Visit note: survey operator, regional bases

The customer flies its own survey fleet, repairs it itself and pays for every broken part. Most sites are quarries and road works with no room for a run, so they want an electric fixed-wing survey drone that takes off and lands vertically. They would take 300 a year across their bases.

What they need:
- Payload of 0.8 kg. To begin with this is their own mapping camera, looking straight down: body 64 × 76 × 38 mm, lens 44 mm across and 26 mm long, 0.3 kg.
- Span of 2160 mm, as written in their flight permit, and no more than 8 kg at take-off.
- It must run on the pack they already stock: 22.8 V, 25 Ah, 176 × 90 × 72 mm, 2.3 kg.
- At least 60 minutes of mapping at 18 m/s. Full control must be safe up to 25 m/s.
- Taken apart, no piece longer than 1.4 m, so that it lies across their vans.
- One person rigs it in 10 minutes without tools, and can't join leads the wrong way round.
- It lands on grass and gravel, and works in dew and light drizzle.
- Motors, speed controllers, servos and electronics can be changed at the base with hand tools. A damaged wing is swapped in the field.
- Works cost of about €3,500 without pack and camera. They compared spares prices before anything else, so wings and other parts that get knocked must be cheap to replace.

How it is built, and by whom, is open.

## Design

**Two jobs for eight kilograms**

Hovering 8 kg wants large, slow rotors. An hour at 18 m/s wants a wing and one small propeller. Tilting motors could do both, but each tilt puts a bearing, a servo and flexing leads in the thrust path, and this customer pays for their wear. I take four fixed lift rotors and one nose propeller. The price is 0.73 kg of lift motors and propellers idle in cruise (4 × 182 g).

At 8 kg the rotors carry 78.5 N. The balance point lies a little ahead of their middle, so each front rotor carries about 20 N. The chosen motor gives 40 N at its 0.87 N·m peak. Torque follows thrust, so hover takes 0.87 × 20/40 = 0.44 N·m against 0.45 rated. That is too thin to show that steady hover is safe, though peak thrust is twice what is needed. The motors' heat has to be measured at 20 N each, and if they run hot, larger ones are needed.

A 12 inch propeller would need a quarter more ideal power for the same thrust. A 16 inch one would reach over the trailing edge at this rotor spacing. The 15 inch disc clears it by 11.5 mm and the nose propeller's disc by 65 mm.

**A wing that also carries rotors**

The wing has a 300 mm chord over most of its span and 0.60 m² of area. At 18 m/s and 8 kg its lift coefficient is 78.5/(198 × 0.60) = 0.66. If it reaches 1.2, it stalls near 13 m/s.

A one-piece wing breaks the 1.4 m limit, so it parts beside the fuselage. A single joiner could turn in its sleeve: one front rotor at full thrust twists the wing with 40 N × 0.41 m = 16 N·m. Two joiners 145 mm apart take that as a couple.

They are carbon tubes, 18 × 16 mm. At 25 m/s and a lift coefficient of 1.2, each half wing lifts 138 N, centred, if spread elliptically, some 362 mm outside the centre sleeve's end. That gives 50 N·m. The front joiner takes three quarters of it, and 37.6 N·m over 215 mm³ is 175 MPa. Full thrust on both rotors of one side gives about 70 MPa. On the front one alone it is the worst of these cases: the front joiner carries 40 N × 482/145 = 133 N, and 133 N × 332 mm/215 mm³ = 205 MPa.

A boom under each wing carries two rotors. It is a 16 × 14 mm carbon tube with an 18 mm doubler over its cable slot. At the doubler's front end the stress is 40 N × 342 mm/166 mm³ = 82 MPa. The boom's nylon cradle meets a nylon pylon bonded round both wing sleeves, so the load goes from tube to tube and not through foam.

**What gets broken, and what it costs**

Laid-up composite skins would be stiffer, but every wing would carry hours of handwork. The cost aim and the spares decide for steam-moulded bead foam, with carbon tubes for bending. To save mass the wings are cored from below, leaving a 3.5 mm skin and 3 mm ribs. Die-cut 2 mm panels close them, and one panel shape fits both sides. Mould faces that shut on each other lean 3.5°, and pockets have 1.5° of draft.

Inside the two fuselage shells a laser-cut plywood box carries pack, boards and camera. Ribs, pylons, cradles and tail fittings are sintered PA12, because 300 of each a year don't repay moulds for such shapes. The motor mounts' halves are needed 1,200 times a year each, so they are injection-moulded in PA6-GF30. Aluminium clamp halves join them to the booms.

**Balance, camera and compass**

The pack is the heaviest item and sets the balance. It sits in the nose, in a bay 100 mm wide and 191 mm long, with sponge buffers at both ends. The camera stands on a damped tray at y 240, straight under the rear hatch, and looks through a 50 mm opening. The balance point falls at about 27 to 31 % of the chord, depending on payload.

The front hatch has a latch and a magnet, 635 mm from the compass. The rear hatch lies beside the compass, so it hooks a plywood tongue instead.

**A propeller that mustn't dig in**

The aircraft lands on its belly, which has a 0.3 mm PVC skin. The thrust line is 85 mm up and the nose propeller's radius is 178 mm, so a rigid blade stopped upright would reach 93 mm below the belly. The blades therefore fold back 64°. Stopped upright, a folded one still hangs about 20 mm low. So a magnet on the motor's shaft and an angle sensor behind it tell the controller where the blades stand, and it parks them level before landing. If the sensor fails, a blade can still stop upright and strike the ground. That stays open until a second sensor or a mechanical detent, neither of them in the model yet, can park them.

Each blade pulls at most 0.014 kg × 0.077 m × (1,005 rad/s)² = 1.1 kN, with its centre taken at 77 mm. A 3 mm plain bolt shank in double shear sees 77 MPa. Cruise needs about 9 N of the motor's 57 N. To pull at 18 m/s, blades of 9 inch pitch must turn at about 18/0.229 × 2π = 494 rad/s or faster, so the 314 W worked out below take at most some 0.64 N·m against 1.0 rated.

**Tail and controls**

Full elevator at 25 m/s loads the tailplane with 32 N. Its 6 × 4 mm spar then sees 16 N × 145 mm/17 mm³ = 136 MPa, even without help from the foam. The fin's spar pins the tailplane, and two thumb screws hold both.

The aileron horns are 30 mm long on 16 mm servo arms, which roughly halves the servo's load. I estimate 0.12 N·m for the ailerons at 25 m/s and full throw, against 0.35 stall. Elevators and rudder work one to one. The full 383 Pa on them, centred a third back from the hinge, gives 0.04 N·m against 0.2 stall and 0.08 N·m against 0.35.

**Leads, assembly and service**

The pack feeds one distribution board. Lift power crosses each wing root in a connector with four 40 A contacts, and reaches the boom through a polarised plug. Both mate as the pieces slide together. The tail's leads run inside its carbon stiffener.

The plywood box goes into one shell and the other shell closes over it. Sleeves and belly skin follow, then motor, boards and camera through nose and hatches.

In the field each wing slides on and a toggle latch draws it home. Four captive thumb screws hold each boom. The root screws are set once and locked. They take up play and clamp nothing, so with the latch alone, one that springs open would let the wing slide off in flight. A spring of 0.4 mm steel under each latch therefore snaps over a nib on the fuselage's rib as the wing comes home. I put a wing with its boom at 1.5 kg at most. At 3 g sideways it pulls with 44 N, which is 5 MPa on the nib's foot of 4 × 2.3 mm. The spring shares the latch's two screws, which bear on the nylon with 6 MPa at the latch's full 150 N. To take the wing off, one opens the latch and lifts the spring by its tab.

For repairs, the cruise motor leaves through the 53 mm nose ring, with its screws reached from the battery bay. A new one first gets a magnet bonded to its shaft. As that may sit at any angle, the controller must then be taught afresh where the blades lie level, or it could park them upright. Servos sit in hot melt under peel-off covers. A lift motor comes off after its mount is opened.

**Against the brief**

- Payload, 0.8 kg: by my estimate missed by the weight of the glue and of what is still to be added, since take-off mass sets the limit. The bay takes the camera with 10 mm to spare all round in the deck's well. Hover at 8 kg uses 0.44 of 0.45 N·m.
- Span: met, 2160 mm over the edge tape.
- Take-off mass, 8 kg: by my estimate just missed with full payload, and my chief worry. The budget is 6.4 kg with the 0.3 kg camera, so 6.9 kg with full payload. Adding up pieces and wires as drawn, I estimate 8.0 kg before glue, or 7.5 kg with the camera. The nylon fittings, plywood and leads must lose at least the weight of the glue and of what is added; where has to be worked out, and may cost stiffness. Until then all that weight has to come off the payload.
- Stock pack: met for size, 176 × 90 mm in a bay of 191 × 100 mm. Its current isn't shown: all five motors at their peak draw 4 × 40 + 80 = 240 A. I have to ask you what the pack may deliver, and which plug and fuse it has.
- 60 minutes: to be tested. With a lift-to-drag ratio of 9 and half the power lost, cruise takes 8.7 N × 18 m/s/0.5 = 314 W. Four fifths of 570 Wh, less 40 Wh for hover, lasts about 75 minutes with the electronics running.
- Full control at 25 m/s: to be tested. The tube stresses, 205 MPa at most, have still to be set against their makers' strengths, also at the boom's cable slot, and the servo loads are estimates.
- Longest piece: met. The fuselage with spinner is 1,258 mm, a boom with its propellers turned along it 1,181 mm, a wing 983 mm.
- Rigging: no tools and keyed connectors, met. The 10 minutes are to be tested.
- Grass, gravel and drizzle: to be tested. Parked level, the nose propeller's blades reach 20 mm below the thrust line, so they stay 85 − 20 = 65 mm above the belly. Whether they always park has to be tried. The motor mounts have outlets for water and the sensor cover has a drain, but the motors aren't sealed. Controllers and boards need a protective lacquer, which isn't specified yet.
- Repairs: missed in part. Motors, the cruise controller, the ailerons' servos and the boards come out with hand tools. The lift controllers and the tail's servos have no plug that comes out with them, so changing one takes a soldering iron. Each needs a plug there, for which room has to be found. Wings swap whole, though a new one may need its root screws set afresh. That takes a hex key and thread locker that must cure, so screws with a locking patch should replace them. The plywood box is glued in, so a crushed fuselage is replaced.
- Cost: not costed. The works cost against €3,500, and the price of each spare, must be worked out before release. Moulded foam, shared panels, laser-cut plywood and printed nylon serve it.

One more trade-off remains. The joiners hold each boom with about 330 N·m a radian, so 8 N·m twists the wing 1.4°. I expect the booms to rock near 10 Hz, which the autopilot's tuning must respect. A short in one motor's branch could set a lead alight before the pack's fuse, which I took to be 250 A, blows. Each motor therefore has its own fuse on the board: 60 A for a lift motor, which draws 40 A at full thrust, and 100 A for the nose motor, which draws 80 A. They are soldered, so a blown one means a new board or a soldering iron.

For you as the buyer: the plugs for the lift controllers and the tail's servos aren't in the model that follows, and nor are the saving of weight, the second means of parking the blades, the root screws with a locking patch and the lacquer. All must be put right before the first delivery.

design.py (build123d, millimetres) builds the pieces and their assembly, and ends with product, the parts list, where each made piece names the folder of its shop programs. Its other words: bodies: what moves as one, the first standing still; joins: how the copies of a body hold; joints: a tree, each at 0 in the pose drawn; stops: copies that meet at the end of a range; loops: pins that close a linkage; cables: drawn only; order: each copy with the way it comes from, and how far; show: about six seconds of the product at work; yearly: how many are made in a year; spec: the ratings, loads, sizes and flows of such a product; drives: what moves each axis; tools: tool points with their payload; balances: it walks, flies, swims or balances. Part 1 of 5:

FILE: design.py
"""Electric 4+1 quadplane survey drone. x runs to the left wing tip, y aft from the wing's leading edge, z up from the belly."""
import functools
import math
from bisect import bisect
from itertools import accumulate

from build123d import *


SIDES = (1, -1)  # left, right
GLUE = 0.1  # bond line
DRAFT = 1.5  # of pockets in foam
SHUT_OFF = 3.5  # lean of the faces on which a mould's halves shut
PLY, SIDE_PLY = 3, 2
LEAD_IN = 0.5  # chamfer of bores and spigots
M3_CLOSE, M3_CLEAR, M4_CLEAR, M3_INSERT, M4_INSERT, PILOT = 3.1, 3.4, 4.5, 4, 5, 1.8  # PILOT takes a 2.2 thread-forming screw

# ---- Fuselage
SKIN, SKIN_RIM = 0.3, 39  # the belly's wear skin as formed, and the height of its edge
KEEL = SKIN + GLUE
NOSE_Y, TAIL_Y, THRUST_Z = -266, 934, 85
# y, half width, keel, widest line, crown, fullness below and above (2 is an ellipse)
FUSELAGE = [(NOSE_Y, 33, 52, THRUST_Z, 118, 2, 2), (-240, 50, 34, 87, 134, 2.4, 2.3), (-195, 67, 15, 88, 147, 3, 2.5), (-130, 81, 4, 90, 156, 3.3, 2.7),
            (-60, 87, KEEL, 92, 160, 3.3, 2.9), (20, 89, KEEL, 94, 161, 3.3, 3.1), (150, 89, KEEL, 94, 161, 3.3, 3.2), (310, 87, KEEL, 92, 161, 3.6, 3),
            (430, 81, 4, 88, 158, 3.7, 2.7), (600, 64, 27, 90, 149, 3.3, 2.4), (740, 46, 54, 93, 137, 2.9, 2.3), (840, 33, 71, 95, 124, 2.6, 2.4), (TAIL_Y, 22, 79, 96, 113, 2.5, 2.5)]
CHINE = [(-262, 104.5, 1), (-248, 109, 2.5), (-236, 111, 2), (-215, 113, 0.4)]  # y, z and height of the ridge on each cheek of the nose
WALL, HATCH_WALL, ROOM_END = 4.5, 3.5, 818
FULLER = 0.2  # the hollow's corners are fuller than the outside's, so that they carry no spare foam
MAIN_Y, REAR_Y = 39, 184  # the wing's spars lie under the root screws
FRAMES, FRAME_T = [(-112, 112), (80, 46), (REAR_Y, 46), (300, 46)], 8  # y and top of the moulded frames that seat the plywood box
FRAME_NOTCH = (65, 49, 69)  # way for the cruise leads: x, from z, to z
FRONT_HATCH, FRONT_HATCH_Z, HATCH_RAKE = (-211, -12), 117, (15, 8)  # both end faces are raked, so that it lifts by either end
HATCH_LUGS, HATCH_LUG = (-160, -60), (10, 5, 6, 2.5)  # y of the lugs that centre the front hatch; their width, thickness, depth and lead-in
REAR_HATCH, REAR_HATCH_Z = (78, 388), 144
SEAM = 0.4  # round each hatch
CROWN_HALF, CROWN_RAKE, CROWN_RUN_OUT = 30, 30, (12, 27)  # where the back lies flat, the openings' ends have a chamfer that runs out at this x, at the nose and further aft
MAGNET_D, MAGNET_H, MAGNET_Y = 10, 4, -202.5  # the front hatch's pair holds 22 N against 5 N of suction, 635 from the compass
HATCH_TONGUE, HATCH_REACH, HATCH_TILT = (24, 24), 8, 4  # the rear hatch lies beside the compass and has no magnet: it is tilted to hook its tongue under the back
PLUG_NOTCH = 22  # half width of the way for the pack's plug under the front hatch
LATCH_LENGTH, LATCH_WIDTH, LATCH_BAR, LATCH_BAR_H, LATCH_THROW = 36, 9, 24, 8, 6
LATCH_Z, BRIDGE_Z, BRIDGE_HALF = 148, 152, 25  # the latches' seats; the plate that their bolts go under
DISH_R, DISH_Z, DISH_Y = 22, 158.5, 3  # a finger's dish in the bridge, beside each latch
BUTTON_Y, BUTTON_D = 26, 9
GNSS_Y, GNSS_Z, GNSS_SIZE, GNSS_H, GNSS_WINDOW = 433, 139, 20, 12, 22
VENT_Y, VENT = 605, (16, 5)  # lets the cooling air out of the back
ANTENNA_Y, ANTENNA_Z, ANTENNA_D = 728, 121, 22
CAMERA_Y, LENS_D, LENS_OPENING = 240, 44, 50  # straight under the rear hatch
CRUISE_ESC_X, CRUISE_ESC_Y, CRUISE_ESC_Z, CRUISE_ESC = 89, 222, 53, (28, 77, 38)  # outside the right flank
ESC_PAD, ESC_WINDOW = (186, 258, 43, 72), (198, 248, 50, 68)  # y and z, from and to
STIFFENER_D, STIFFENER_Z, STIFFENER_Y = 12, 97, (380, 846)
STIFFENER_BARS, STIFFENER_BAR = (403, 580), (10, 20)  # y, length and height of the moulded bars that carry it

# ---- Plywood box
BOX_HALF, BOX_Y, FLOOR_Z = 50, (-125, 398), 22
FLOOR_TOP, FLOOR_HALF, FLOOR_TABS, TAB = FLOOR_Z + PLY, 48, (CAMERA_Y - 28, CAMERA_Y + 28), 24  # the camera's floor
FRONT_FORMER_Y, REAR_FORMER_Y, FORMER_TAB_Z, FORMER_TAB = 62, 390, (80, 106), 14
SHELF_Z, SHELF_Y, SHELF_NOSE, SHELF_TABS = 35, (-208, -3), 36, (-85, -22)  # the battery's floor
SHELF_TOP = SHELF_Z + PLY
DECK_Z, DECK_Y, DECK_TABS, DECK_TAB = 66, (FRONT_FORMER_Y + PLY, REAR_FORMER_Y), (95, 180, 335), 20
DECK_TOP = DECK_Z + PLY
SIDE_WINDOWS = [(-117, -14, 45, 100), (5, 54, 30, 103), (73, 180, 30, 59), (188, 292, 32, 59), (73, 166, 76, 135), (174, 194, 76, 103), (202, 298, 76, 135), (306, 382, 75, 91), (364, 382, 98, 124)]
PILOT_Y, CAMERA_WELL = 333, (84, 96)
DAMPER_X, DAMPER_Y, DAMPER_H, DAMPER_NECK = 41, 30, 10, 5
TRAY_Z = FLOOR_TOP + DAMPER_H
CAMERA, CAMERA_STOP, CAMERA_STRAP_Y, CAMERA_STRAP_W = (64, 76, 38), (50, 5), 30, 12
BATTERY, BATTERY_PAD, BATTERY_PAD_X = (90, 176, 72), (10, 170, 2), 35  # the pack and its anti-slip strips
BUFFER, BUFFER_X, BUFFER_Z, BUFFER_SQUEEZE = (20, 56, 8), 33, 75, 0.5  # sponge blocks between the pack and both of its bulkheads
BATTERY_Z = SHELF_TOP + 0.75 * BATTERY_PAD[2]  # the straps press it into the strips
STRAP_Y, STRAP_W, STRAP_T = (-120, -42), 20, 1.5
PLUG_Y, PLUG_Z, PLUG_W, PLUG_H, PLUG_PITCH, SOCKET_FORMER_TAB_Z = -6, 128, 36, 17, 16, 62  # the pack's plug lies just under the front hatch
BATTERY_Y = PLUG_Y - BUFFER[2] + BUFFER_SQUEEZE - BATTERY[1] / 2  # the balance point then lies at 27 to 31 % of the chord, by payload
STOP_Y, STOP_TOP = 2 * BATTERY_Y - PLUG_Y - PLY, FRONT_HATCH_Z - 7  # the front bulkhead stands under the front hatch's shelf, against a moulded frame
STOP_TAB_X, STOP_TAB, STOP_NOTCH, STOP_WINDOW = 20, 14, (45, 56, 74, 96), (32, 50, 78)  # x and z of the ways for air and phases; width, height and z of the way to the motor's screws
GROMMET_X, GROMMET_Z, GROMMET_D, GROMMET_BORE = 11, 134, 14, 10  # the pack's leads through the front former
BOARD, BOARD_Y, BOARD_HOLES, BOARD_POST, BOARD_T = (86, 84), 133, (77, 75), 6, 1.6  # it drops in between the spars
BOARD_Z = DECK_TOP + BOARD_POST
TERMINALS, TERMINAL, LUG_T, LUG_REACH, LUG_H = [(GROMMET_X, -10), (-GROMMET_X, -10)], (13, 9), 2, 12, 21  # plus and minus of the pack, M6
TERMINAL_PINS = (5, 2.54, 1.5)  # a side, pitch, holes
# Amass XT60, XT90 and XT30: length, width, the socket's height, the height when mated, pitch, holes
XT60, XT90, XT30 = (15.6, 8.1, 8, 24, 7.2, 4.5), (21, 10.2, 10, 30, 11, 5.8), (10.2, 5.2, 5, 16, 5, 1.8)
LIFT_PORTS, CRUISE_PORT, REGULATOR_PORT = [(s * 36, y, 90) for s in SIDES for y in (-9.5, 13.5)], (-22, 31, 180), (28, 28, 90)  # x, y and turn on the board
PILOT_PORT, CAMERA_PORT = (14, 37), (-18, -38)
BOARD_FUSE, LIFT_FUSES, CRUISE_FUSE = (11, 8, 4), [(s * 24.7, y) for s in SIDES for y in (-9.5, 13.5)], (0, 20)  # one for each motor
AUTOPILOT, PAD_H, PORTS, PORT_DEPTH, RAIL_Y = (50, 82, 16), 4, (24, 11), 4, 35.5
BOX_UNIT_Z, REGULATOR, RADIO, RECEIVER, RECEIVER_Z = 108, (33, 55, 13), (28, 50, 11), (32, 18, 7), 118

# ---- Wing
WING_Z, CHORD, THICK, EDGE = 109, 300, 35, 3  # flat underside; EDGE: the trailing edges' thickness
STUB_X, JOINT_X, ROOT_X, TIP_X = 94, 105, 109, 1080
TAPE, TAPE_X, TAPE_DEPTH = 0.4, 587, 7
# x, leading edge, trailing edge, underside, thickness
WING = [(ROOT_X, 0, CHORD, WING_Z, THICK), (600, 0, CHORD, WING_Z, THICK), (680, 1, 298, WING_Z, THICK), (750, 4, 291, WING_Z, 34), (830, 11, 279, WING_Z, 32), (900, 21, 268, WING_Z, 29),
        (975, 38, 256, WING_Z, 27), (1020, 59, 248, 113, 21), (1055, 89, 242, 117, 15), (1073, 120, 239, 119, 11), (TIP_X - TAPE, 150, 238, 120, 8)]
# Clark Y: parts of the chord and of the thickness
UPPER = [(0, 0.3), (0.0125, 0.466), (0.05, 0.675), (0.1, 0.82), (0.2, 0.97), (0.3, 1), (0.45, 0.95), (0.6, 0.81), (0.8, 0.49)]
LOWER_FLAT = 0.06
# two like spars 145 apart hold each boom with 330 N m a radian
SPAR_Z, SPARS, SLEEVE_D, JOINER_D = 121, (MAIN_Y, REAR_Y), 20, 18
CENTRE_SLEEVE_D, OUTER_SPAR_BORE = 19, 17  # thin-walled: the one only guides a joiner, the other carries no boom
SLEEVE_ENDS, JOINER_HALF, CENTRE_SLEEVE_HALF = (480, 445), 240, 96.5
JOINER_STOP = 10  # a sponge plug in each sleeve centres the joiner, and gives by the 2 mm that cut and bonded lengths may stray
OUTER_SPAR_X = (420, 760)
SPIGOT_D, SPIGOT_LENGTH, SPIGOT_Z = 24, 8, SPAR_Z + 5  # the wing rib's nylon saddles lie over both joiners, from this height up
LOCK_X, LOCK_LENGTH, LOCK_SPARE = 100.3, 6, 0.6  # the root screws are run down once until they touch the saddles, and locked, with their heads so far off their seats
LOCK_Z = SPAR_Z + SPIGOT_D / 2 + LOCK_LENGTH - LOCK_SPARE
PANEL_T, WING_WALL, WING_RIB, SPAR_WEB, TAIL_WEB = 2, 3.5, 3, 6, 4
PANEL = [(ROOT_X, 12), (715, 14), (830, 22), (900, 32), (966, 46), (966, 216), (528, 216), (528, 276), (ROOT_X, 276)]  # closes the underside
WING_ROOM = [(113, 15), (715, 17), (830, 25), (900, 35), (962, 48), (962, 213), (524, 213), (524, 272), (113, 272)]
WING_RIBS = (210, 305, 405, 451, 535, 642, 720, 800, 880)
WING_BLOCKS = [(ROOT_X, 135, 71, 105), (595, 642, 131, 183), (568, 600, 141, 159)]  # left solid for the toggle's pad, the servo and its plug
# D-sub size B, 9W4: flange, body, the socket's nose, the plug's shell, holes and power contacts
CONNECTOR_Y, CONNECTOR_Z, CONNECTOR_FLANGE, CONNECTOR_BODY = 135, 122, (53, 12.5, 0.8), (41, 10, 8)
CONNECTOR_NOSE, CONNECTOR_SHELL, CONNECTOR_HOLES, CONTACTS, CONTACT_D = (38.4, 7.9, 6.2), 5.9, 47, (8, 15), 3.6
PLUG_FACE, CONNECTOR_MATED = 3, 6.6  # the plug's flange lies so far inside the wing rib; a mated pair's flanges stand 6.1 to 6.9 apart
SOCKET_FACE = PLUG_FACE - CONNECTOR_MATED
FLOAT, FLOAT_BUSH, FLOAT_COLLAR = 0.5, (3.2, 0.9), (5.6, 0.6)  # the socket floats so far each way on its two bushes
CONNECTOR_BOSS, CONNECTOR_BOSS_X, PLUG_PILOT = 6.4, 115.5, 2.3  # PLUG_PILOT takes a 2.9 thread-forming screw
CHANNEL_HALF, CHANNEL_TOP, CHANNEL_END = 21, 132, 460  # cable way
SENSOR_LEAD_Y, SERVO_LEAD_Y, LEAD_Z, SERVO_PLUG, SERVO_PLUG_X = 125, 150, 115, (8, 3), 584  # thin leads outboard of the boom
TOGGLE_Y, TOGGLE_Z, TOGGLE_X, TOGGLE_PAD = 88, 142, 110.2, (22, 26, 8)  # the lever's pivot; its pad on the wing rib
TOGGLE_REACH, TOGGLE_SCREWS, CATCH_SCREWS = 8.5, [(13, -9), (13, 9)], [(-5, -4), (-5, 4)]
TOGGLE_PLAY, BAIL_SPRUNG = 0.3, 0.2  # the shut latch takes up the play in its pivots and screw holes, and then springs its bail
CATCH_X = TOGGLE_REACH + TOGGLE_PLAY + BAIL_SPRUNG  # from the lever's pivot
# the second catch is a spring under the latch's base: thickness, x of its bar, y of its arm, x of its tip, the tab's height and lip, all from the lever's pivot
SPRING_T, SPRING_BAR, SPRING_ARM, SPRING_TIP, SPRING_TAB = 0.4, (10, 16), (7.3, 12), -13.5, (8, 2.5)
SPRING_NIB, SPRING_WINDOW = (-11, -10.2, -7, 1.2, 2.3), (-11.5, -6.5, 2.9)  # the nib's steep end, crest, foot, height and width; the ends and width of the window round it
RIB_WALL, SEAT_WALL, RIB_BAYS = 1.2, 1.5, [(12, 26), (52, 171), (197, 280)]
RIB_WINDOWS = [(80, 121.5, 44, 17), (226, 117.5, 48, 9)]  # y, z, length and height, in the root ribs' mating faces
PITOT_X, PITOT_Y, PITOT_Z, PITOT_D, PITOT_BEND = 975, (-12, 62), 114.5, 6, 12
SENSOR_X, SENSOR, SENSOR_BARB = 921, (24, 18, 9), (2, 6, 6)  # the barbs' diameter, length and spacing
SENSOR_WINDOW, SENSOR_LAP, HOSE_LOOP = (896, 937, 111, 147), 5, (893, 162, 126)  # it comes out on its cover; the hoses' slack rises to a loop that water can't climb

# ---- Tail and control surfaces
STAB_Z, STAB_T, ELEVATOR_Y, ELEVATOR_X, ELEVATOR_HINGES = 112, 16, 993, (46, 242), (62, 222)
# span, leading and trailing edge from the hinge line, thickness
STAB = [(0, -142, 40, STAB_T), (205, -142, 40, STAB_T), (259, -131, 40, 15), (288, -110, 40, 12), (299, -90, 40, 9), (302, -68, 40, 7)]
SHOE_Z = STAB_Z + STAB_T / 2 - 0.3  # screwed home, the fin's shoe pinches the tailplane
FIN_Z, FIN_T, RUDDER_Y, RUDDER_X, RUDDER_HINGES = 133, 18, 1000, (0, 202), (22, 110, 182)
FIN = [(0, -138, 52, FIN_T), (92, -137, 55, FIN_T), (173, -130, 58, FIN_T), (237, -108, 60, 16), (261, -80, 61, 12), (271, -35, 62, 7)]
TAIL_NOSE, TAIL_FLAT = 0.16, 0.52  # parts of the chord between which the sides are parallel
STAB_ROOM, STAB_PANEL = [(40, -118), (205, -118), (236, -112), (236, -29), (40, -29)], [(36, -122), (205, -122), (240, -116), (240, -25), (36, -25)]
FIN_ROOM, FIN_PANEL = [(5, -114), (150, -114), (206, -100), (206, -24), (5, -24)], [(0, -118), (150, -118), (210, -103), (210, -20), (0, -20)]
STAB_BLOCKS, FIN_BLOCKS = [(56, 96, -87, -47), (163, 166, -130, -20)], [(28, 74, -92, -46), (133, 136, -130, -20)]
STAB_SPAR_Y, STAB_SPAR_D, STAB_SPAR_HALF = 883, 6, 225
FIN_SPAR_Y, FIN_SPAR_D, FIN_SPAR_Z = 897, 8, (88, 318)
TAIL_PIN_Y, TAIL_PIN_D, TAIL_PIN_Z, TAIL_SCREW_Z = 950, 5, (110, 130), 126.5
TAIL_PLUG_Y, TAIL_PLUG, FIN_PLUG_Y, FIN_PLUG, TAIL_PLUG_H = 872, (12, 8), 939, (10, 5), 13
TAIL_LEAD_X, TAIL_LEAD_Y, TAIL_LEAD_Z, LEAD_GROOVE = 13.5, 920, 107, 5
SOCKET_Y, SOCKET_Z, SOCKET_HALF, SADDLE_Y, THUMB_Y = (826, 929), 86, 12, 850, 838
POST_Y, POST_D, POST_Z, THUMB_HEAD = 922, 10, 80, 16  # the second thumb screw comes up through this post, behind the tailplane's centre of lift
POST_COLLAR = 6  # holds its knurl clear of the belly
SHOE_PLATE_Y, SHOE_PLATE = 857, (50, 30, 2)
AILERON_Y, AILERON_Z, AILERON_X, AILERON_HINGES, AILERON_BEVEL = 221, WING_Z + 1.6, (538, 885), (565, 715, 858), 14
# cored out like the wing: the ailerons' panel, room and ribs
AILERON_PANEL = [(544, 227), (879, 227), (879, 256), (750, 274), (680, 280), (544, 280)]
AILERON_ROOM, AILERON_RIBS = [(548, 232), (875, 232), (875, 252), (750, 270), (680, 276), (548, 276)], (715, 790)
HINGE_GAP, END_GAP, LEAF, LEAF_T, KNUCKLE = 1.8, 2, (16, 14), 0.8, 3
AILERON_HORN, ELEVATOR_HORN, RUDDER_HORN = 634, 88, 66
ARM, ROD, ROD_D, ROD_X, ROD_LEG, ROD_BEND, ROD_THREAD, LINK = 16, 62, 2, -5, 3, 3, 12, 16
AILERON_LEVER = 30  # the ailerons' horns, which halve the servos' load; the tail's are as long as the arm
HORN_T, HORN_FOOT, HORN_FOOT_T, HORN_Y = 2, 16, 1.6, (5, 24)
HORN_TANG = (8, 24, 13)  # of the ailerons' horns, from, to and height: its slot shows on top
SERVO_17, SERVO_9 = (28, 13, 26), (23, 12, 20)  # case length, width and height under the collar
SERVO_FACE, SERVO_END = 8, 6.5  # from the arm to the case; from the output to the case's nearer end
COVER, COVER_SLOT, COVER_T = (-10, 38, -31, 17), 21, 1
AILERON_COVER, AILERON_SLOT = (-9, 68, -30, 21), 34  # also over the servo's plug
AILERON_POSE = {1: 6, -1: -2}  # trailing edge up

# ---- Booms and lift drives
BOOM_X, BOOM_Z, BOOM_D, ROTOR_Y = 428, 95, 16, (-298, 502)
BOOM_PLUG, BOOM_PLUG_Z, BOOM_SLOT, BOOM_SOCKET = (8, 30), (10.5, 28), (8, 26), (12, 36, 19, 31)  # heights from the boom's axis
LINER_WALL, LINER_Z = 1, 5.3  # a nylon liner covers the slot's carbon edges down into the bore
DOUBLER_D, DOUBLER_Y = 18, (44, 212)  # bonded over the boom where it is bent most and slotted
CRADLE_Y, CRADLE_LENGTH, CRADLE_WALL, CRADLE_SCREW_X, CRADLE_COLUMN, CRADLE_Z = (56, 200), 12, 2, 13.5, 8, (-5, 13.5)
CRADLE_PEGS, CRADLE_PEG = (3.5, 0), (5, 14)  # x of the two pegs, which fit one wing and one way round; their diameter and height
PEG_PLAY, PEG_SLOT = 0.3, 1.4  # the rear peg locates the boom; the front one only aims it, in a slot that is so much longer than wide
BOOM_SCREW = (25, 17.5)  # length and waist of the captive thumb screws
PYLON_HALF, PYLON_FOOT, PYLON_WALL = 8, (36, 11, 8), 2
POD, POD_TOP, POD_BOTTOM, POD_WALL, POD_DECK, POD_DRAFT = (40, 86), 9, 8.5, 2, 2.6, 2
NECK_END, NECK_BORE, BOOM_END, CLAMP_Y = 58.5, 11, 59, 64
NECK_KEY, KEY_SCREW_Y = (-13, 3, 9.6), 7  # places in the clamp of the neck's pegs (with their diameter and top) and of the key screws, which clock the mount
KEY_SCREW, KEY_DEPTH, CLAMP_RIB = 5, 0.8, 6  # each key screw ends inside the boom's wall, so that nothing enters the leads' way
CLAMP_CROWN = BOOM_D / 2 - KEY_DEPTH + KEY_SCREW
POD_SCREWS, POD_BOSS, POD_TOWER, POD_SINK, POD_ROOT = [(u * 9, v * 31.5) for v in SIDES for u in SIDES], 5, 8, 4.8, 0.6
PHASE_Y, PHASE_OPENING = -31, (10, 11)  # ahead of the motor's base
LIFT_ESC, SINK, SINK_Y = (26, 52, 6.5), (20, 34, 3), 5  # the controller's heat sink stands out of the mount's floor
CLAMP_WALL, CLAMP_GAP, CLAMP_LUG, CLAMP_HALF, CLAMP_SCREW_X, CLAMP_LENGTH, CLAMP_SCREW_Y = 2.2, 0.5, 4, 16, 12.5, 40, 14  # screws at 0.4 N m, 670 N each
# can, height to the propeller's seat, shaft, shaft beyond the seat, bearing, bearing width, bolt circle, its thread
LIFT_MOTOR, CRUISE_MOTOR = (42, 31, 4, 6, 9, 4, 25, 3), (50, 52, 6, 12, 13, 5, 30, 4)
PROP_HUB, PROP_HUB_T, PROP_SCREWS, PROP_CAP_T = 20, 4, 12, 2
# radius, chord, thickness, angle: 15 x 5.5 inch
LIFT_BLADE = [(7, 13, 3.2, 0), (11, 13, 3.2, 1), (22, 16, 3.4, 13), (38, 28, 3.4, 21), (58, 38, 3.2, 20), (85, 35, 2.8, 15), (120, 28, 2.3, 11), (155, 21, 1.8, 8), (180, 15, 1.4, 7), (190.5, 8, 1, 7)]
ROTORS = [(1, 0, -1, 4), (1, 1, 1, -1), (-1, 0, 1, -6), (-1, 1, -1, -15)]  # side, front or rear, turning sense from above, angle as parked

# ---- Cruise drive
FIREWALL_Y, FIREWALL_T, FIREWALL_INSET, CROSS_T, CROSS_BOLT, CROSS_SINK = -223, 4, 4, 4, 21, 9
FIREWALL_OPENING, WASHER_T = 40, 0.5  # the motor's screws are reached through the opening from the battery bay
MOTOR_ROOM = (33, 56, 93)  # length and end diameters of the cone ahead of the firewall
ANGLE_MAGNET, ANGLE_SENSOR_D = (6, 2.5), 16  # on the rear end of the cruise motor's shaft, and on the back of the cross mount
MOTOR_Y = FIREWALL_Y - CROSS_T
RING_D, RING_BORE, RING_SPIGOT, RING_LIP, RING_LENGTH, RING_EDGE = 64, 53, 57, 3, 12, 2
HUB_Y, HUB_D, HUB_T, HUB_PILOT, HUB_STUD, HUB_LENGTH = MOTOR_Y - CRUISE_MOTOR[1], 30, 12, 10, 8, 32
HUB_SEAT, HUB_CIRCLE, HUB_SINK = 24, 18, (6, 5)  # the bell's face and its four M3; the counterbores of the hub
YOKE_W, YOKE_T, YOKE_FLOOR, FOLD_X, ROOT_T, ROOT_R = 14, 10, 2, 22, 8, 4
YOKE_HALF, YOKE_SLOT = FOLD_X + 5, FOLD_X - ROOT_R - 2.5
FOLD_Z = YOKE_T - YOKE_FLOOR - ROOT_R
SPINNER_LENGTH, SPINNER_BAND, SPINNER_TIP, SPINNER_ARC, SPINNER_SINK = 33, 4, 7, 110, 4
SPINNER_BORES = [(16, 17.5), (13, 21)]  # diameter and depth of the room for the nut
SPINNER_SINK_D, SPINNER_SLOT = 6.4, (YOKE_W + 0.4, YOKE_T + 0.3)
# as the lift blade, from its pin, with rake and sweep: 14 x 9 inch
CRUISE_BLADE = [(7, 7, 6, 0, 0, 0), (13, 11, 5, 18, 1.5, 0), (23, 21, 4.2, 30, 4, 0), (38, 28, 3.6, 31, 5.5, 0), (63, 27, 3.1, 25, 8.5, 0), (93, 23, 2.5, 19, 11.5, 0), (123, 18, 1.9, 15, 13.5, 0),
                (143, 13, 1.4, 12, 15.5, 1.5), (156, 3, 0.9, 11, 17, 6)]
CRUISE_POSE, FOLD = 4, 64  # folded, the blades lie on the nose's flanks


# ======== Sketches and lofts ========

def oblong(u0, u1, v0, v1):
    (u0, u1), (v0, v1) = sorted((u0, u1)), sorted((v0, v1))
    return outline([(u0, v0), (u1, v0), (u1, v1), (u0, v1)])


def outline(points):
    """A face through points given anticlockwise."""
    return Face(Wire.make_polygon(points))


def disc(u, v, d):
    return Pos(u, v) * Face(Wire.make_circle(d / 2))


def block(x0, x1, y0, y1, z0, z1):
    return Solid.extrude(Pos(0, 0, z0) * oblong(x0, x1, y0, y1), (0, 0, z1 - z0))


def pocket(plane, u0, u1, v0, v1, depth):
    """A drafted pocket that has the given size at its floor, depth above the plane."""
    grow, (u0, u1), (v0, v1) = abs(depth) * math.tan(math.radians(DRAFT)), sorted((u0, u1)), sorted((v0, v1))
    rim, floor = plane * oblong(u0 - grow, u1 + grow, v0 - grow, v1 + grow), plane.offset(depth) * oblong(u0, u1, v0, v1)
    return Solid.make_loft([rim.outer_wire(), floor.outer_wire()], ruled=True)


def notch(y0, y1, z0, z1, deep):
    """Cut in from the seam; its ends lean, so that it has the given length at its floor."""
    grow = deep * math.tan(math.radians(SHUT_OFF))
    return Solid.extrude(level(z0) * outline([(0, y0 - grow), (deep, y0), (deep, y1), (0, y1 + grow)]), (0, 0, z1 - z0))


def seam_bore(d, start, end):
    """The left half of a wide bore whose axis lies in the seam; it leaves the seam on two short tangents."""
    way, r, lean = Vector(end) - Vector(start), d / 2, math.radians(SHUT_OFF)
    x, y, tip = r * math.sin(lean), r * math.cos(lean), r / math.cos(lean)
    half = Wire([Edge.make_line((0, -tip), (x, -y)), Edge.make_three_point_arc((x, -y), (r, 0), (x, y)), Edge.make_line((x, y), (0, tip)), Edge.make_line((0, tip), (0, -tip))])
    return Solid.extrude(Plane(start, x_dir=(1, 0, 0), z_dir=way) * Face(half), way)


def rod(d, start, end):
    way = Vector(end) - Vector(start)
    return Solid.make_cylinder(d / 2, way.length, Plane(start, z_dir=way))


def mouth(d, at, way, size=LEAD_IN):
    """The chamfer of a bore that begins at a point and runs along way."""
    return Solid.make_cone(d / 2 + size, d / 2, size, Plane(at, z_dir=way))


def level(z):
    return Plane.XY.offset(z)


def between(rows, count):
    """Rows at even steps, on curves that pass through the given ones and never overshoot them."""
    steps = [math.hypot(b[0] - a[0], max(abs(v - u) for u, v in zip(a[1:5], b[1:5]))) for a, b in zip(rows, rows[1:])]
    rates = [[(v - u) / h for u, v in zip(a, b)] for a, b, h in zip(rows, rows[1:], steps)]
    slopes = [rates[0], *([2 * p * q / (p + q) if p * q > 0 else 0 for p, q in zip(a, b)] for a, b in zip(rates, rates[1:])), rates[-1]]
    out = []
    for i in range(count):
        s, k = i * sum(steps) / (count - 1), 0
        while k < len(steps) - 1 and s > steps[k]:
            s, k = s - steps[k], k + 1
        t, h = s / steps[k], steps[k]
        out.append([(1 + 2 * t) * (1 - t) ** 2 * a + t * (1 - t) ** 2 * h * p + t * t * (3 - 2 * t) * b + t * t * (t - 1) * h * q
                    for a, b, p, q in zip(rows[k], rows[k + 1], slopes[k], slopes[k + 1])])
    return out


def hull_section(y, half, keel, widest, crown, below, above, grow=0, whole=True):
    """The fuselage's outline at y, from keel to crown; it leaves the seam with draft."""
    fine, count = [], 14
    for k in range(401):
        turn = math.pi * (k / 400 - 0.5)
        power, high = (above, crown - widest) if turn > 0 else (below, widest - keel)
        fine.append(Vector((half + grow) * math.cos(turn) ** (2 / power) if 0 < k < 400 else 0, y, widest + math.copysign((high + grow) * abs(math.sin(turn)) ** (2 / power), turn)))
    run = [0, *accumulate((b - a).length for a, b in zip(fine, fine[1:]))]
    spots = [(bisect(run, s := run[-1] * k / count) - 1, s) for k in range(1, count)]
    points = [fine[0], *(fine[i] + (fine[i + 1] - fine[i]) * ((s - run[i]) / (run[i + 1] - run[i])) for i, s in spots), fine[-1]]
    ways = [Vector(way, 0, 0.015).normalized() * (run[-1] / count) for way in (1, -1)]
    flank = Edge.make_spline(points, ways, parameters=list(range(count + 1)), scale=False)
    return Wire([flank, flank.mirror(Plane.YZ) if whole else Edge.make_line(points[-1], points[0])])


@functools.cache
def hull(grow=0, whole=True):
    return Solid.make_loft([hull_section(*row, grow, whole) for row in between(FUSELAGE, 34)])


def aerofoil(x, front, back, low, thick, grow=0):
    """The wing's section at x, larger all round by grow."""
    front, back, low, thick, edge = front - grow, back + grow, low - grow, thick + 2 * grow, EDGE + 2 * grow
    chord = back - front
    top = [Vector(x, front + chord * u, low + thick * w) for u, w in UPPER] + [Vector(x, back, low + edge)]
    ways = [Vector(0, 0.03 * thick, 1.4 * thick), Vector(0, 2 * chord, 2.3 * (top[-1].Z - top[-2].Z) / 0.2)]
    flat = Vector(x, front + chord * LOWER_FLAT, low)
    return Wire([Edge.make_spline(top, ways, parameters=[math.sqrt(u) for u, _ in UPPER] + [1], scale=False), Edge.make_line(top[-1], (x, back, low)), Edge.make_line((x, back, low), flat),
                 Edge.make_bezier(flat, (x, front + chord * LOWER_FLAT / 2, low), (x, front + 0.1, low + 0.08 * thick), top[0])])


@functools.cache
def wing_skin():
    return Solid.make_loft([aerofoil(*row) for row in between(WING, 44)])


def tail_section(x, front, back, thick):
    """A round nose, parallel sides and a curved taper, the same on both sides of z = 0."""
    nose, flat, edges = front + (back - front) * TAIL_NOSE, front + (back - front) * TAIL_FLAT, []
    for h, edge in ((thick / 2, EDGE / 2), (-thick / 2, -EDGE / 2)):
        edges += [Edge.make_bezier((x, front, 0), (x, front + 0.1, 0.6 * h), (x, (front + nose) / 2, h), (x, nose, h)), Edge.make_line((x, nose, h), (x, flat, h)),
                  Edge.make_bezier((x, flat, h), (x, (flat + back) / 2, h), (x, back, edge))]
    return Wire([*edges, Edge.make_line((x, back, EDGE / 2), (x, back, -EDGE / 2))])


@functools.cache
def stab_skin():
    return Solid.make_loft([tail_section(*row) for row in between([(-x, *rest) for x, *rest in STAB[:0:-1]] + STAB, 45)])


@functools.cache
def fin_skin():
    return Solid.make_loft([tail_section(*row) for row in between(FIN, 24)])


def blade_section(sense, radius, chord, thick, angle, rake=0, sweep=0):
    """A propeller's section at x = radius; with sense 1 the leading edge lies at +y."""
    place = Pos(radius, -sense * sweep, rake) * Rot(sense * angle, 0, 0)
    faces = ([(0.5, 0), (0.48, 0.7), (0, 0.8), (-0.5, 0)], [(0.5, 0), (0.48, -0.55), (0, -0.55), (-0.5, 0)])
    return Wire([Edge.make_bezier(*((place * Pos(0, sense * u * chord, w * thick)).position for u, w in face)) for face in faces])


# ======== Fuselage ========

@functools.cache
def station(y):
    """The fuselage's row nearest to y."""
    return min(between(FUSELAGE, 2400), key=lambda row: abs(row[0] - y))


def half_width(row, z):
    """Of a row of the fuselage, above its widest line."""
    _, half, _, widest, crown, _, above = row
    return half * (1 - ((z - widest) / (crown - widest)) ** above) ** (1 / above)


def back_height(y, x):
    """Of the fuselage's skin, at x from the seam."""
    _, half, _, widest, crown, _, above = station(y)
    return widest + (crown - widest) * (1 - (x / half) ** above) ** (1 / above)


def inside(y, half, keel, widest, crown, below, above):
    """The hollow's row within one of the outside."""
    return y, half - WALL, keel + WALL, widest, crown - WALL, below + FULLER, above + FULLER


@functools.cache
def fuselage_room():
    """The hollow of both shells, less the frames and shelves that are moulded into it."""
    with BuildPart() as room:
        add(Solid.make_loft([hull_section(*inside(*row)) for row in between(FUSELAGE, 34)]))
        add(block(-100, 100, FIREWALL_Y + FIREWALL_T - 1, ROOM_END, -10, 200), mode=Mode.INTERSECT)
        seat, (notch_x, *notch_z), (long, high) = BOX_HALF + SIDE_PLY + GLUE, FRAME_NOTCH, STIFFENER_BAR
        for y, top in FRAMES:
            frame = block(-100, 100, y - FRAME_T / 2, y + FRAME_T / 2, -10, top)
            add(frame.cut(block(-seat, seat, -300, 400, FLOOR_Z - GLUE, 210), block(-notch_x, notch_x, -300, 400, *notch_z)), mode=Mode.SUBTRACT)
        for y in STIFFENER_BARS:
            add(block(-100, 100, y - long / 2, y + long / 2, STIFFENER_Z - high / 2, STIFFENER_Z + high / 2), mode=Mode.SUBTRACT)
        (inner, outer, *air_z), frame = STOP_NOTCH, block(-100, 100, SHELF_Y[0], STOP_Y - GLUE, -10, 200)  # carries the battery's floor and backs its front bulkhead
        add(frame.cut(block(-inner, inner, -300, 0, SHELF_Z - GLUE, STOP_TOP - 6), block(-outer, outer, -300, 0, *air_z)), mode=Mode.SUBTRACT)
        add(block(-100, 100, NOSE_Y, MAGNET_Y + 8, STOP_TOP, 200), mode=Mode.SUBTRACT)  # shelf under the front hatch
        add(block(-BRIDGE_HALF - 4, BRIDGE_HALF + 4, FRONT_HATCH[1] - 5, REAR_HATCH[0] + 5, REAR_HATCH_Z, 200), mode=Mode.SUBTRACT)  # bridge
        add(block(-HATCH_TONGUE[0] / 2 - 4, HATCH_TONGUE[0] / 2 + 4, REAR_HATCH[1] - 2, REAR_HATCH[1] + HATCH_REACH + 3, REAR_HATCH_Z, 200), mode=Mode.SUBTRACT)  # lip over the rear hatch's tongue
        add(block(-GNSS_WINDOW / 2 - 6, GNSS_WINDOW / 2 + 6, GNSS_Y - GNSS_WINDOW / 2 - 6, GNSS_Y + GNSS_WINDOW / 2 + 6, GNSS_Z - 5, 200), mode=Mode.SUBTRACT)
        add(block(-ANTENNA_D / 2 - 7, ANTENNA_D / 2 + 7, ANTENNA_Y - ANTENNA_D / 2 - 7, ANTENNA_Y + ANTENNA_D / 2 + 7, ANTENNA_Z - 5, 200), mode=Mode.SUBTRACT)
    return room.part


def firewall_outline(grow=0):
    return Face(hull_section(FIREWALL_Y, *station(FIREWALL_Y)[1:], grow - FIREWALL_INSET))


def chine():
    """A wedge that stands out of the cheek and runs into it above and below."""
    sections = []
    for y, z, high in CHINE:
        row = station(y)
        points = [(half_width(row, z - 7) - 1, z - 7), (half_width(row, z) + high, z), (half_width(row, z + 3) - 1, z + 3), (half_width(row, z + 3) - 3, z - 4)]
        sections.append(Wire.make_polygon([(x, y, z) for x, z in points]))
    return Solid.make_loft(sections)


def shell_outside(side):
    """The left half with its wing stub and the tail's seats; the right one has a pad for the cruise controller too."""
    with BuildPart() as half:
        add(hull(0, False))
        add(chine())
        add(Solid.make_loft([aerofoil(60, *WING[0][1:], grow=6), aerofoil(STUB_X, *WING[0][1:])], ruled=True))
        if side < 0:
            add(pocket(Plane.YZ.offset(70), *ESC_PAD, CRUISE_ESC_X - 70))
        add(block(-1, 45, SOCKET_Y[0] - 2, TAIL_Y + 5, SHOE_Z, 135), mode=Mode.SUBTRACT)
        add(block(-1, 45, SADDLE_Y, TAIL_Y + 5, STAB_Z - STAB_T / 2, 135), mode=Mode.SUBTRACT)
    return half.part


def hatch_opening(seam=0, top=170):
    """The front hatch's room across the whole fuselage, less a seam at each end."""
    (front, back), (ahead, behind) = FRONT_HATCH, (math.tan(math.radians(rake)) for rake in HATCH_RAKE)
    corners = [(front + seam, FRONT_HATCH_Z), (back - seam - (REAR_HATCH_Z - FRONT_HATCH_Z) * behind, FRONT_HATCH_Z), (back - seam, REAR_HATCH_Z), (back - seam, top),
               (front + seam - (top - FRONT_HATCH_Z) * ahead, top)]
    return Solid.extrude(Plane.YZ.offset(-150) * outline(corners), (300, 0, 0))


def crown_chamfers(ends, run_outs, floor, top):
    """The middle of a hatch's opening, between two raked faces that lean in plan and cross its ends at the given x."""
    rake = math.radians(CROWN_RAKE)
    lean, sections = math.tan(math.radians(SHUT_OFF)) / math.cos(rake), []
    for x in (0, CROWN_HALF):
        front, back = ([(x, y + way * ((run_out - x) * lean + (z - back_height(y, run_out)) * math.tan(rake)), z) for z in (floor, top)] for y, run_out, way in zip(ends, run_outs, (-1, 1)))
        sections.append(Wire.make_polygon([*front, *back[::-1]]))
    return Solid.make_loft(sections, ruled=True)


def seam_openings():
    """All that opens to the outside across the seam; each runs on past the mould's edge."""
    ahead, low, top, (nose, aft) = NOSE_Y - 40, -40, 200, CROWN_RUN_OUT
    brow = FRONT_HATCH[0]
    for _ in range(3):  # where the front hatch's raked end meets the back
        brow = FRONT_HATCH[0] - (back_height(brow, nose) - FRONT_HATCH_Z) * math.tan(math.radians(HATCH_RAKE[0]))
    return [crown_chamfers((brow, FRONT_HATCH[1]), (nose, aft), FRONT_HATCH_Z + 10, top), crown_chamfers(REAR_HATCH, (aft, aft), BRIDGE_Z, top),
            seam_bore(RING_SPIGOT + 2 * GLUE, (0, ahead, THRUST_Z), (0, FIREWALL_Y + 1, THRUST_Z)),
            rod(BUTTON_D + 2, (0, BUTTON_Y, REAR_HATCH_Z - 2), (0, BUTTON_Y, top)), seam_bore(LENS_OPENING, (0, CAMERA_Y, low), (0, CAMERA_Y, FLOOR_Z)),
            notch(GNSS_Y - GNSS_WINDOW / 2, GNSS_Y + GNSS_WINDOW / 2, GNSS_Z, top, GNSS_WINDOW / 2), notch(VENT_Y - VENT[1] / 2, VENT_Y + VENT[1] / 2, 135, top, VENT[0] / 2),
            rod(ANTENNA_D + 2, (0, ANTENNA_Y, ANTENNA_Z), (0, ANTENNA_Y, top)),
            notch(SOCKET_Y[0] - GLUE, SOCKET_Y[1] + GLUE, SOCKET_Z - GLUE, top, SOCKET_HALF + GLUE), rod(POST_D + 2 * GLUE, (0, POST_Y, low), (0, POST_Y, SOCKET_Z + 1)),
            *(Pos(0, y + way * DISH_Y, DISH_Z + DISH_R) * ALONG_X * Solid.make_sphere(DISH_R) for y, way in zip((FRONT_HATCH[1], REAR_HATCH[0]), SIDES))]


def shell_cores(side):
    """All that the core forms within the skin, drawn out toward the seam."""
    seam, far, box, (long, narrow, wide) = Plane.YZ.offset(-1), 100, BOX_HALF + SIDE_PLY, MOTOR_ROOM
    cores = [fuselage_room(), hatch_opening() & block(-1, far, NOSE_Y, 0, 100, 180), block(-1, box + SEAM, *REAR_HATCH, REAR_HATCH_Z, 170),
             Solid.make_cone(narrow / 2, wide / 2, long + 1, Plane((0, FIREWALL_Y - long, THRUST_Z), x_dir=(-1, 0, 0), z_dir=(0, 1, 0))),
             Solid.extrude(Pos(0, -GLUE, 0) * firewall_outline(GLUE), (0, FIREWALL_T + 2 * GLUE, 0)),
             pocket(seam, CONNECTOR_Y - CHANNEL_HALF - 1, CONNECTOR_Y + CHANNEL_HALF + 1, CONNECTOR_Z - 6, CONNECTOR_Z + 6, far),
             block(-1, BRIDGE_HALF + GLUE, FRONT_HATCH[1] - 1, REAR_HATCH[0] + 1, BRIDGE_Z - GLUE, BRIDGE_Z + PLY + GLUE),
             block(-1, 3, GNSS_Y - GNSS_SIZE, GNSS_Y, GNSS_Z - 6, GNSS_Z + 6), rod(8, (0, ANTENNA_Y, ANTENNA_Z - 8), (0, ANTENNA_Y, ANTENNA_Z + 1)),
             rod(STIFFENER_D + 2 * GLUE, (0, STIFFENER_Y[0], STIFFENER_Z), (0, SOCKET_Y[0] + 2, STIFFENER_Z))]
    cores += [rod(CENTRE_SLEEVE_D + 2 * GLUE, (-1, y, SPAR_Z), (far, y, SPAR_Z)) for y in SPARS]
    cores.append(rod(MAGNET_D + 2 * GLUE, (0, MAGNET_Y, FRONT_HATCH_Z - MAGNET_H), (0, MAGNET_Y, FRONT_HATCH_Z + 1)))
    cores += [block(-1, 2.5, y - LATCH_THROW - 2, y + LATCH_THROW + 2, LATCH_Z, BRIDGE_Z + 1) for y in (FRONT_HATCH[1], REAR_HATCH[0])]
    if side < 0:
        cores.append(pocket(Plane.YZ.offset(60), *ESC_WINDOW, far - 60))
    return cores


def shell(side):
    with BuildPart() as half:
        add(shell_outside(side))
        for core in shell_cores(side) + seam_openings():
            add(core, mode=Mode.SUBTRACT)
        if side < 0:
            mirror(about=Plane.YZ, mode=Mode.REPLACE)
    return half.part


def make_left_shell():
    return shell(1)


def make_right_shell():
    return shell(-1)


def latch_recess(end, way):
    """The T-shaped seat of a hatch latch whose bolt points along way from the hatch's end; fingertips get under both ends of the slider and lift the hatch by it."""
    stem = block(-LATCH_WIDTH / 2 - GLUE, LATCH_WIDTH / 2 + GLUE, end + way, end - way * (LATCH_LENGTH + LATCH_THROW + 3), LATCH_Z, 170)
    return stem.fuse(block(-LATCH_BAR / 2 - 1, LATCH_BAR / 2 + 1, end + way, end - way * 17, BRIDGE_Z + 1, 170))


def latch_pad(end, way):
    """The foam under a latch's seat."""
    return block(-LATCH_WIDTH / 2 - 4, LATCH_WIDTH / 2 + 4, end, end - way * (LATCH_LENGTH + LATCH_THROW + 7), LATCH_Z - 4, 170).fuse(
        block(-LATCH_BAR / 2 - 5, LATCH_BAR / 2 + 5, end, end - way * 21, LATCH_Z - 4, 170))


def front_hatch_outside():
    with BuildPart() as cap:
        add(hull())
        add(hatch_opening(SEAM), mode=Mode.INTERSECT)
        add(latch_recess(FRONT_HATCH[1], 1), mode=Mode.SUBTRACT)
    return cap.part


def lug_faces():
    """Each lug's y, and the x of its outer face, a seam's width inside the shell."""
    return [(y, half_width(inside(*station(y - HATCH_LUG[1] / 2)), FRONT_HATCH_Z) - SEAM) for y in HATCH_LUGS]


def front_hatch_core():
    wide, thick, _, _ = HATCH_LUG
    with BuildPart() as core:
        add(hull(-HATCH_WALL))
        add(block(-100, 100, MAGNET_Y + 8, FRONT_HATCH[1] - 8, FRONT_HATCH_Z - 1, 170), mode=Mode.INTERSECT)
        add([block(s * (x - wide), s * 100, y - thick / 2, y + thick / 2, 100, 170) for y, x in lug_faces() for s in SIDES], mode=Mode.SUBTRACT)  # gussets over the lugs
        add(latch_pad(FRONT_HATCH[1], 1), mode=Mode.SUBTRACT)
        add(pocket(level(FRONT_HATCH_Z - 1), -PLUG_NOTCH, PLUG_NOTCH, FRONT_HATCH[1] - 12, FRONT_HATCH[1] + 2, PLUG_Z + PLUG_H / 2 + 4 - FRONT_HATCH_Z))
        add(rod(MAGNET_D + 2 * GLUE, (0, MAGNET_Y, FRONT_HATCH_Z - 1), (0, MAGNET_Y, FRONT_HATCH_Z + MAGNET_H)))
    return core.part


def hatch_lugs():
    (wide, thick, deep, lead), z, lugs = HATCH_LUG, FRONT_HATCH_Z, []
    for y, x in lug_faces():
        lug = Solid.extrude(Plane.XZ.offset(-y - thick / 2) * outline([(x - wide, z), (x - wide + 0.5, z - deep), (x - lead, z - deep), (x, z - deep / 3), (x, z)]), (0, -thick, 0))
        lugs += [lug, lug.mirror(Plane.YZ)]
    return lugs


def make_front_hatch():
    with BuildPart() as hatch:
        add(front_hatch_outside())
        add(front_hatch_core(), mode=Mode.SUBTRACT)
        add(hatch_lugs())
    return hatch.part


def rear_hatch_outside():
    with BuildPart() as lid:
        add(hull())
        add(block(-BOX_HALF - SIDE_PLY, BOX_HALF + SIDE_PLY, REAR_HATCH[0] + SEAM, REAR_HATCH[1] - SEAM, REAR_HATCH_Z, 170), mode=Mode.INTERSECT)
        add(latch_recess(REAR_HATCH[0], -1), mode=Mode.SUBTRACT)
    return lid.part


def rear_hatch_core():
    with BuildPart() as core:
        add(hull(-HATCH_WALL))
        add(pocket(level(REAR_HATCH_Z - 1), 2 - BOX_HALF, BOX_HALF - 2, REAR_HATCH[0] + 6, REAR_HATCH[1] - 6, 20), mode=Mode.INTERSECT)
        add(latch_pad(REAR_HATCH[0], -1), mode=Mode.SUBTRACT)
        add(block(-HATCH_TONGUE[0] / 2, HATCH_TONGUE[0] / 2, REAR_HATCH[1] + HATCH_REACH - HATCH_TONGUE[1], REAR_HATCH[1], 100, 170), mode=Mode.SUBTRACT)  # pad for the tongue
    return core.part


def make_rear_hatch():
    with BuildPart() as hatch:
        add(rear_hatch_outside())
        add(rear_hatch_core(), mode=Mode.SUBTRACT)
    return hatch.part


def make_belly_skin():
    with BuildPart() as skin:
        add(hull(GLUE + SKIN))
        add(block(-100, 100, NOSE_Y, TAIL_Y, -5, SKIN_RIM), mode=Mode.INTERSECT)
        add(hull(GLUE), mode=Mode.SUBTRACT)
        extrude(level(-5) * disc(0, CAMERA_Y, LENS_OPENING), 15, mode=Mode.SUBTRACT)
    return skin.part


def make_nose_ring():
    with BuildPart() as ring:
        with BuildSketch(Plane.XZ) as section:
            bore, spigot, rim, back = RING_BORE / 2, RING_SPIGOT / 2, RING_D / 2, RING_LIP - RING_LENGTH
            Polygon((bore, back), (spigot, back), (spigot, 0), (rim, 0), (rim, RING_LIP), (bore, RING_LIP), align=None)
            fillet(section.vertices().group_by(Axis.X)[-1].sort_by(Axis.Y)[-1], RING_EDGE)
            chamfer(section.vertices().group_by(Axis.Y)[0].sort_by(Axis.X)[-1], LEAD_IN)
        revolve(axis=Axis.Z)
    return ring.part


# ======== Plywood, each drawn flat ========

def make_box_side():
    (front, back), keel_end = BOX_Y, FRAMES[-1][0] + FRAME_T
    with BuildPart() as side:
        with BuildSketch():
            Polygon((front, FLOOR_Z), (keel_end, FLOOR_Z), (keel_end + 12, DECK_Z - 8), (back, DECK_Z - 8), (back, 128), (REAR_HATCH[1] - 20, REAR_HATCH_Z), (70, REAR_HATCH_Z),
                    (PLUG_Y - 5, 140), (PLUG_Y - 5, 108), (front, 108), align=None)
            for y0, y1, z0, z1 in SIDE_WINDOWS:
                with Locations(((y0 + y1) / 2, (z0 + z1) / 2)):
                    RectangleRounded(y1 - y0, z1 - z0, 7, mode=Mode.SUBTRACT)
            add([disc(y, SPAR_Z, CENTRE_SLEEVE_D + 2 * GLUE) for y in SPARS], mode=Mode.SUBTRACT)
            with Locations(*[(y, FLOOR_Z) for y in FLOOR_TABS]):
                Rectangle(TAB + 2 * GLUE, 2 * PLY, mode=Mode.SUBTRACT)
            with Locations(*[(y, SHELF_Z + PLY / 2) for y in SHELF_TABS]):
                Rectangle(TAB + 2 * GLUE, PLY + 2 * GLUE, mode=Mode.SUBTRACT)
            with Locations(*[(y, DECK_Z + PLY / 2) for y in DECK_TABS]):
                Rectangle(DECK_TAB + 2 * GLUE, PLY + 2 * GLUE, mode=Mode.SUBTRACT)
            with Locations(*[(PLUG_Y + PLY / 2, z) for z in (SOCKET_FORMER_TAB_Z, PLUG_Z)], *[(y + PLY / 2, z) for y in (FRONT_FORMER_Y, REAR_FORMER_Y) for z in FORMER_TAB_Z]):
                Rectangle(PLY + 2 * GLUE, FORMER_TAB + 2 * GLUE, mode=Mode.SUBTRACT)
        extrude(amount=SIDE_PLY)
    return side.part

def make_box_floor():
    with BuildPart() as floor:
        with BuildSketch():
            with Locations((0, CAMERA_Y)):
                Rectangle(2 * BOX_HALF, 2 * FLOOR_HALF)
                RectangleRounded(2 * DAMPER_X - 18, 2 * FLOOR_HALF - 24, 10, mode=Mode.SUBTRACT)
                with GridLocations(2 * DAMPER_X, 2 * DAMPER_Y, 2, 2):
                    Circle(DAMPER_NECK / 2, mode=Mode.SUBTRACT)
            add([oblong(s * BOX_HALF, s * (BOX_HALF + SIDE_PLY), y - TAB / 2, y + TAB / 2) for s in SIDES for y in FLOOR_TABS])
        extrude(amount=PLY)
    return floor.part


def make_battery_floor():
    (front, back), taper = SHELF_Y, 45
    with BuildPart() as floor:
        with BuildSketch():
            Polygon((SHELF_NOSE, front), (BOX_HALF, front + taper), (BOX_HALF, back), (-BOX_HALF, back), (-BOX_HALF, front + taper), (-SHELF_NOSE, front), align=None)
            with Locations(*[(0, y) for y in SHELF_TABS]):
                Rectangle(2 * (BOX_HALF + SIDE_PLY), TAB)
            with Locations(*[(s * (BATTERY[0] + STRAP_T) / 2, y) for s in SIDES for y in STRAP_Y]):
                Rectangle(PLY, STRAP_W + 0.4, mode=Mode.SUBTRACT)
            with Locations(*[(s * STOP_TAB_X, STOP_Y + PLY / 2) for s in SIDES]):
                Rectangle(STOP_TAB + 2 * GLUE, PLY + 2 * GLUE, mode=Mode.SUBTRACT)
            for y, long in ((-160, 48), (-81, 54), (-20, 18)):  # windows beside the straps
                with Locations((0, y)):
                    RectangleRounded(2 * BATTERY_PAD_X - BATTERY_PAD[0] - 2, long, 8, mode=Mode.SUBTRACT)
        extrude(amount=PLY)
    return floor.part


def former(bottom, top, additions, openings):
    with BuildPart() as plate:
        with BuildSketch():
            add([oblong(-BOX_HALF, BOX_HALF, bottom, top), *additions])
            with Locations(*[(0, z) for z in FORMER_TAB_Z]):
                Rectangle(2 * (BOX_HALF + SIDE_PLY), FORMER_TAB)
            add(openings, mode=Mode.SUBTRACT)
        extrude(amount=PLY)
    return plate.part


def make_front_former():
    """The grommets, with their leads in them, snap in from above."""
    top, throat = GROMMET_Z + 9, GROMMET_D - 2
    keyhole = [disc(0, GROMMET_Z, GROMMET_D), oblong(-throat / 2, throat / 2, GROMMET_Z, top)]
    window = oblong(-41, 41, DECK_TOP + 3, 110)
    window = window.fillet_2d(10, window.vertices())
    return former(DECK_Z - 4, 118, [oblong(-GROMMET_X - GROMMET_D, GROMMET_X + GROMMET_D, 110, top)], [window, *(Pos(s * GROMMET_X, 0) * face for s in SIDES for face in keyhole)])


def stop_window():
    wide, high, z = STOP_WINDOW
    window = oblong(-wide / 2, wide / 2, z - high / 2, z + high / 2)
    return window.fillet_2d(6, window.vertices())


def make_socket_former():
    """The pack's rear bulkhead, which carries its socket."""
    with BuildPart() as plate:
        with BuildSketch():
            add(oblong(-BOX_HALF, BOX_HALF, SHELF_TOP, REAR_HATCH_Z - GLUE))
            with Locations((0, SOCKET_FORMER_TAB_Z), (0, PLUG_Z)):
                Rectangle(2 * (BOX_HALF + SIDE_PLY), FORMER_TAB)
            with Locations((0, PLUG_Z)):
                Rectangle(PLUG_W + 2 * GLUE, PLUG_H + 2 * GLUE, mode=Mode.SUBTRACT)
            add(stop_window(), mode=Mode.SUBTRACT)
        extrude(amount=PLY)
    return plate.part


def make_rear_former():
    return former(DECK_Z, 128, [], [disc(0, STIFFENER_Z, STIFFENER_D + 2 * GLUE), *(disc(s * 30, z, 22) for s in SIDES for z in (84, 111))])


def make_avionics_deck():
    with BuildPart() as deck:
        with BuildSketch():
            add(oblong(-BOX_HALF, BOX_HALF, *DECK_Y))
            with Locations(*[(0, y) for y in DECK_TABS]):
                Rectangle(2 * (BOX_HALF + SIDE_PLY), DECK_TAB)
            with Locations((0, BOARD_Y)):
                RectangleRounded(66, 108, 8, mode=Mode.SUBTRACT)
                with GridLocations(*BOARD_HOLES, 2, 2):
                    Circle(M3_CLEAR / 2, mode=Mode.SUBTRACT)
            with Locations((0, CAMERA_Y)):
                RectangleRounded(*CAMERA_WELL, 8, mode=Mode.SUBTRACT)
            with Locations(*[(s * 33, PILOT_Y + 5) for s in SIDES]):
                SlotOverall(88, 20, rotation=90, mode=Mode.SUBTRACT)
        extrude(amount=PLY)
    return deck.part


def make_camera_tray():
    """It stays on its dampers; the camera is strapped to it between two stops."""
    with BuildPart() as tray:
        with BuildSketch():
            RectangleRounded(2 * DAMPER_X + 13, CAMERA[1] + 2 * CAMERA_STOP[1] + 2, 6)
            Circle(LENS_D / 2 + 1, mode=Mode.SUBTRACT)
            with GridLocations(2 * DAMPER_X, 2 * DAMPER_Y, 2, 2):
                Circle(DAMPER_NECK / 2, mode=Mode.SUBTRACT)
            with GridLocations(CAMERA[0] + STRAP_T, 2 * CAMERA_STRAP_Y, 2, 2):
                Rectangle(PLY, CAMERA_STRAP_W + 2, mode=Mode.SUBTRACT)
        extrude(amount=PLY)
    return tray.part


def make_battery_stop():
    """The pack's front bulkhead: it fills the nose from the floor to the hatch's shelf, and covers the firewall's screws."""
    inner, _, low, high = STOP_NOTCH
    with BuildPart() as stop:
        with BuildSketch():
            add(Plane.XZ.offset(-STOP_Y).to_local_coords(Face(hull_section(*inside(STOP_Y, *station(STOP_Y)[1:]), -2 * GLUE))))
            add(oblong(-100, 100, SHELF_TOP, STOP_TOP - GLUE), mode=Mode.INTERSECT)
            with Locations(*[(s * STOP_TAB_X, SHELF_TOP) for s in SIDES]):
                Rectangle(STOP_TAB, 2 * PLY)
            add([stop_window(), *(oblong(s * inner, s * 100, low, high) for s in SIDES)], mode=Mode.SUBTRACT)
        extrude(amount=PLY, dir=(0, 0, 1))
    return stop.part


def make_hatch_tongue():
    with BuildPart() as tongue:
        with BuildSketch():
            RectangleRounded(*HATCH_TONGUE, 4)
        extrude(amount=PLY)
    return tongue.part


def make_camera_stop():
    long, wide = CAMERA_STOP
    with BuildPart() as stop:
        extrude(oblong(-long / 2, long / 2, 0, wide), PLY)
    return stop.part


def make_bridge_plate():
    with BuildPart() as plate:
        with BuildSketch():
            add(oblong(-BRIDGE_HALF, BRIDGE_HALF, FRONT_HATCH[1], REAR_HATCH[0]))
            add(disc(0, BUTTON_Y, BUTTON_D - 1 + 2 * GLUE), mode=Mode.SUBTRACT)
        extrude(amount=PLY)
    return plate.part


def make_firewall():
    """Drawn about the thrust line, z pointing forward."""
    with BuildPart() as wall:
        with BuildSketch():
            add(Plane((0, FIREWALL_Y, THRUST_Z), x_dir=(1, 0, 0), z_dir=(0, -1, 0)).to_local_coords(firewall_outline()))
            Circle(FIREWALL_OPENING / 2, mode=Mode.SUBTRACT)
            with GridLocations(2 * CROSS_BOLT, 2 * CROSS_BOLT, 2, 2):
                Circle(M3_CLEAR / 2, mode=Mode.SUBTRACT)
            with PolarLocations(22, 3, start_angle=180, angular_range=270):  # cooling air, and the phase leads at the right
                SlotOverall(24, 10, rotation=90, mode=Mode.SUBTRACT)
        extrude(amount=FIREWALL_T, dir=(0, 0, 1))
    return wall.part


def pins(kind, x, y, turn):
    """Plus and minus of a socket on the board."""
    return [(x + s * kind[4] / 2 * math.cos(math.radians(turn)), y + s * kind[4] / 2 * math.sin(math.radians(turn))) for s in SIDES]


def make_power_board():
    count, pitch, hole = TERMINAL_PINS
    with BuildPart() as board:
        with BuildSketch():
            RectangleRounded(*BOARD, 3)
            with GridLocations(*BOARD_HOLES, 2, 2):
                Circle(1.6, mode=Mode.SUBTRACT)
            for kind, ports in ((XT60, LIFT_PORTS), (XT90, [CRUISE_PORT]), (XT30, [REGULATOR_PORT])):
                with Locations(*[pin for port in ports for pin in pins(kind, *port)]):
                    Circle(kind[5] / 2, mode=Mode.SUBTRACT)
            with Locations(*TERMINALS):
                with GridLocations(pitch, pitch, count, count):
                    Circle(hole / 2, mode=Mode.SUBTRACT)
        extrude(amount=BOARD_T)
    return board.part
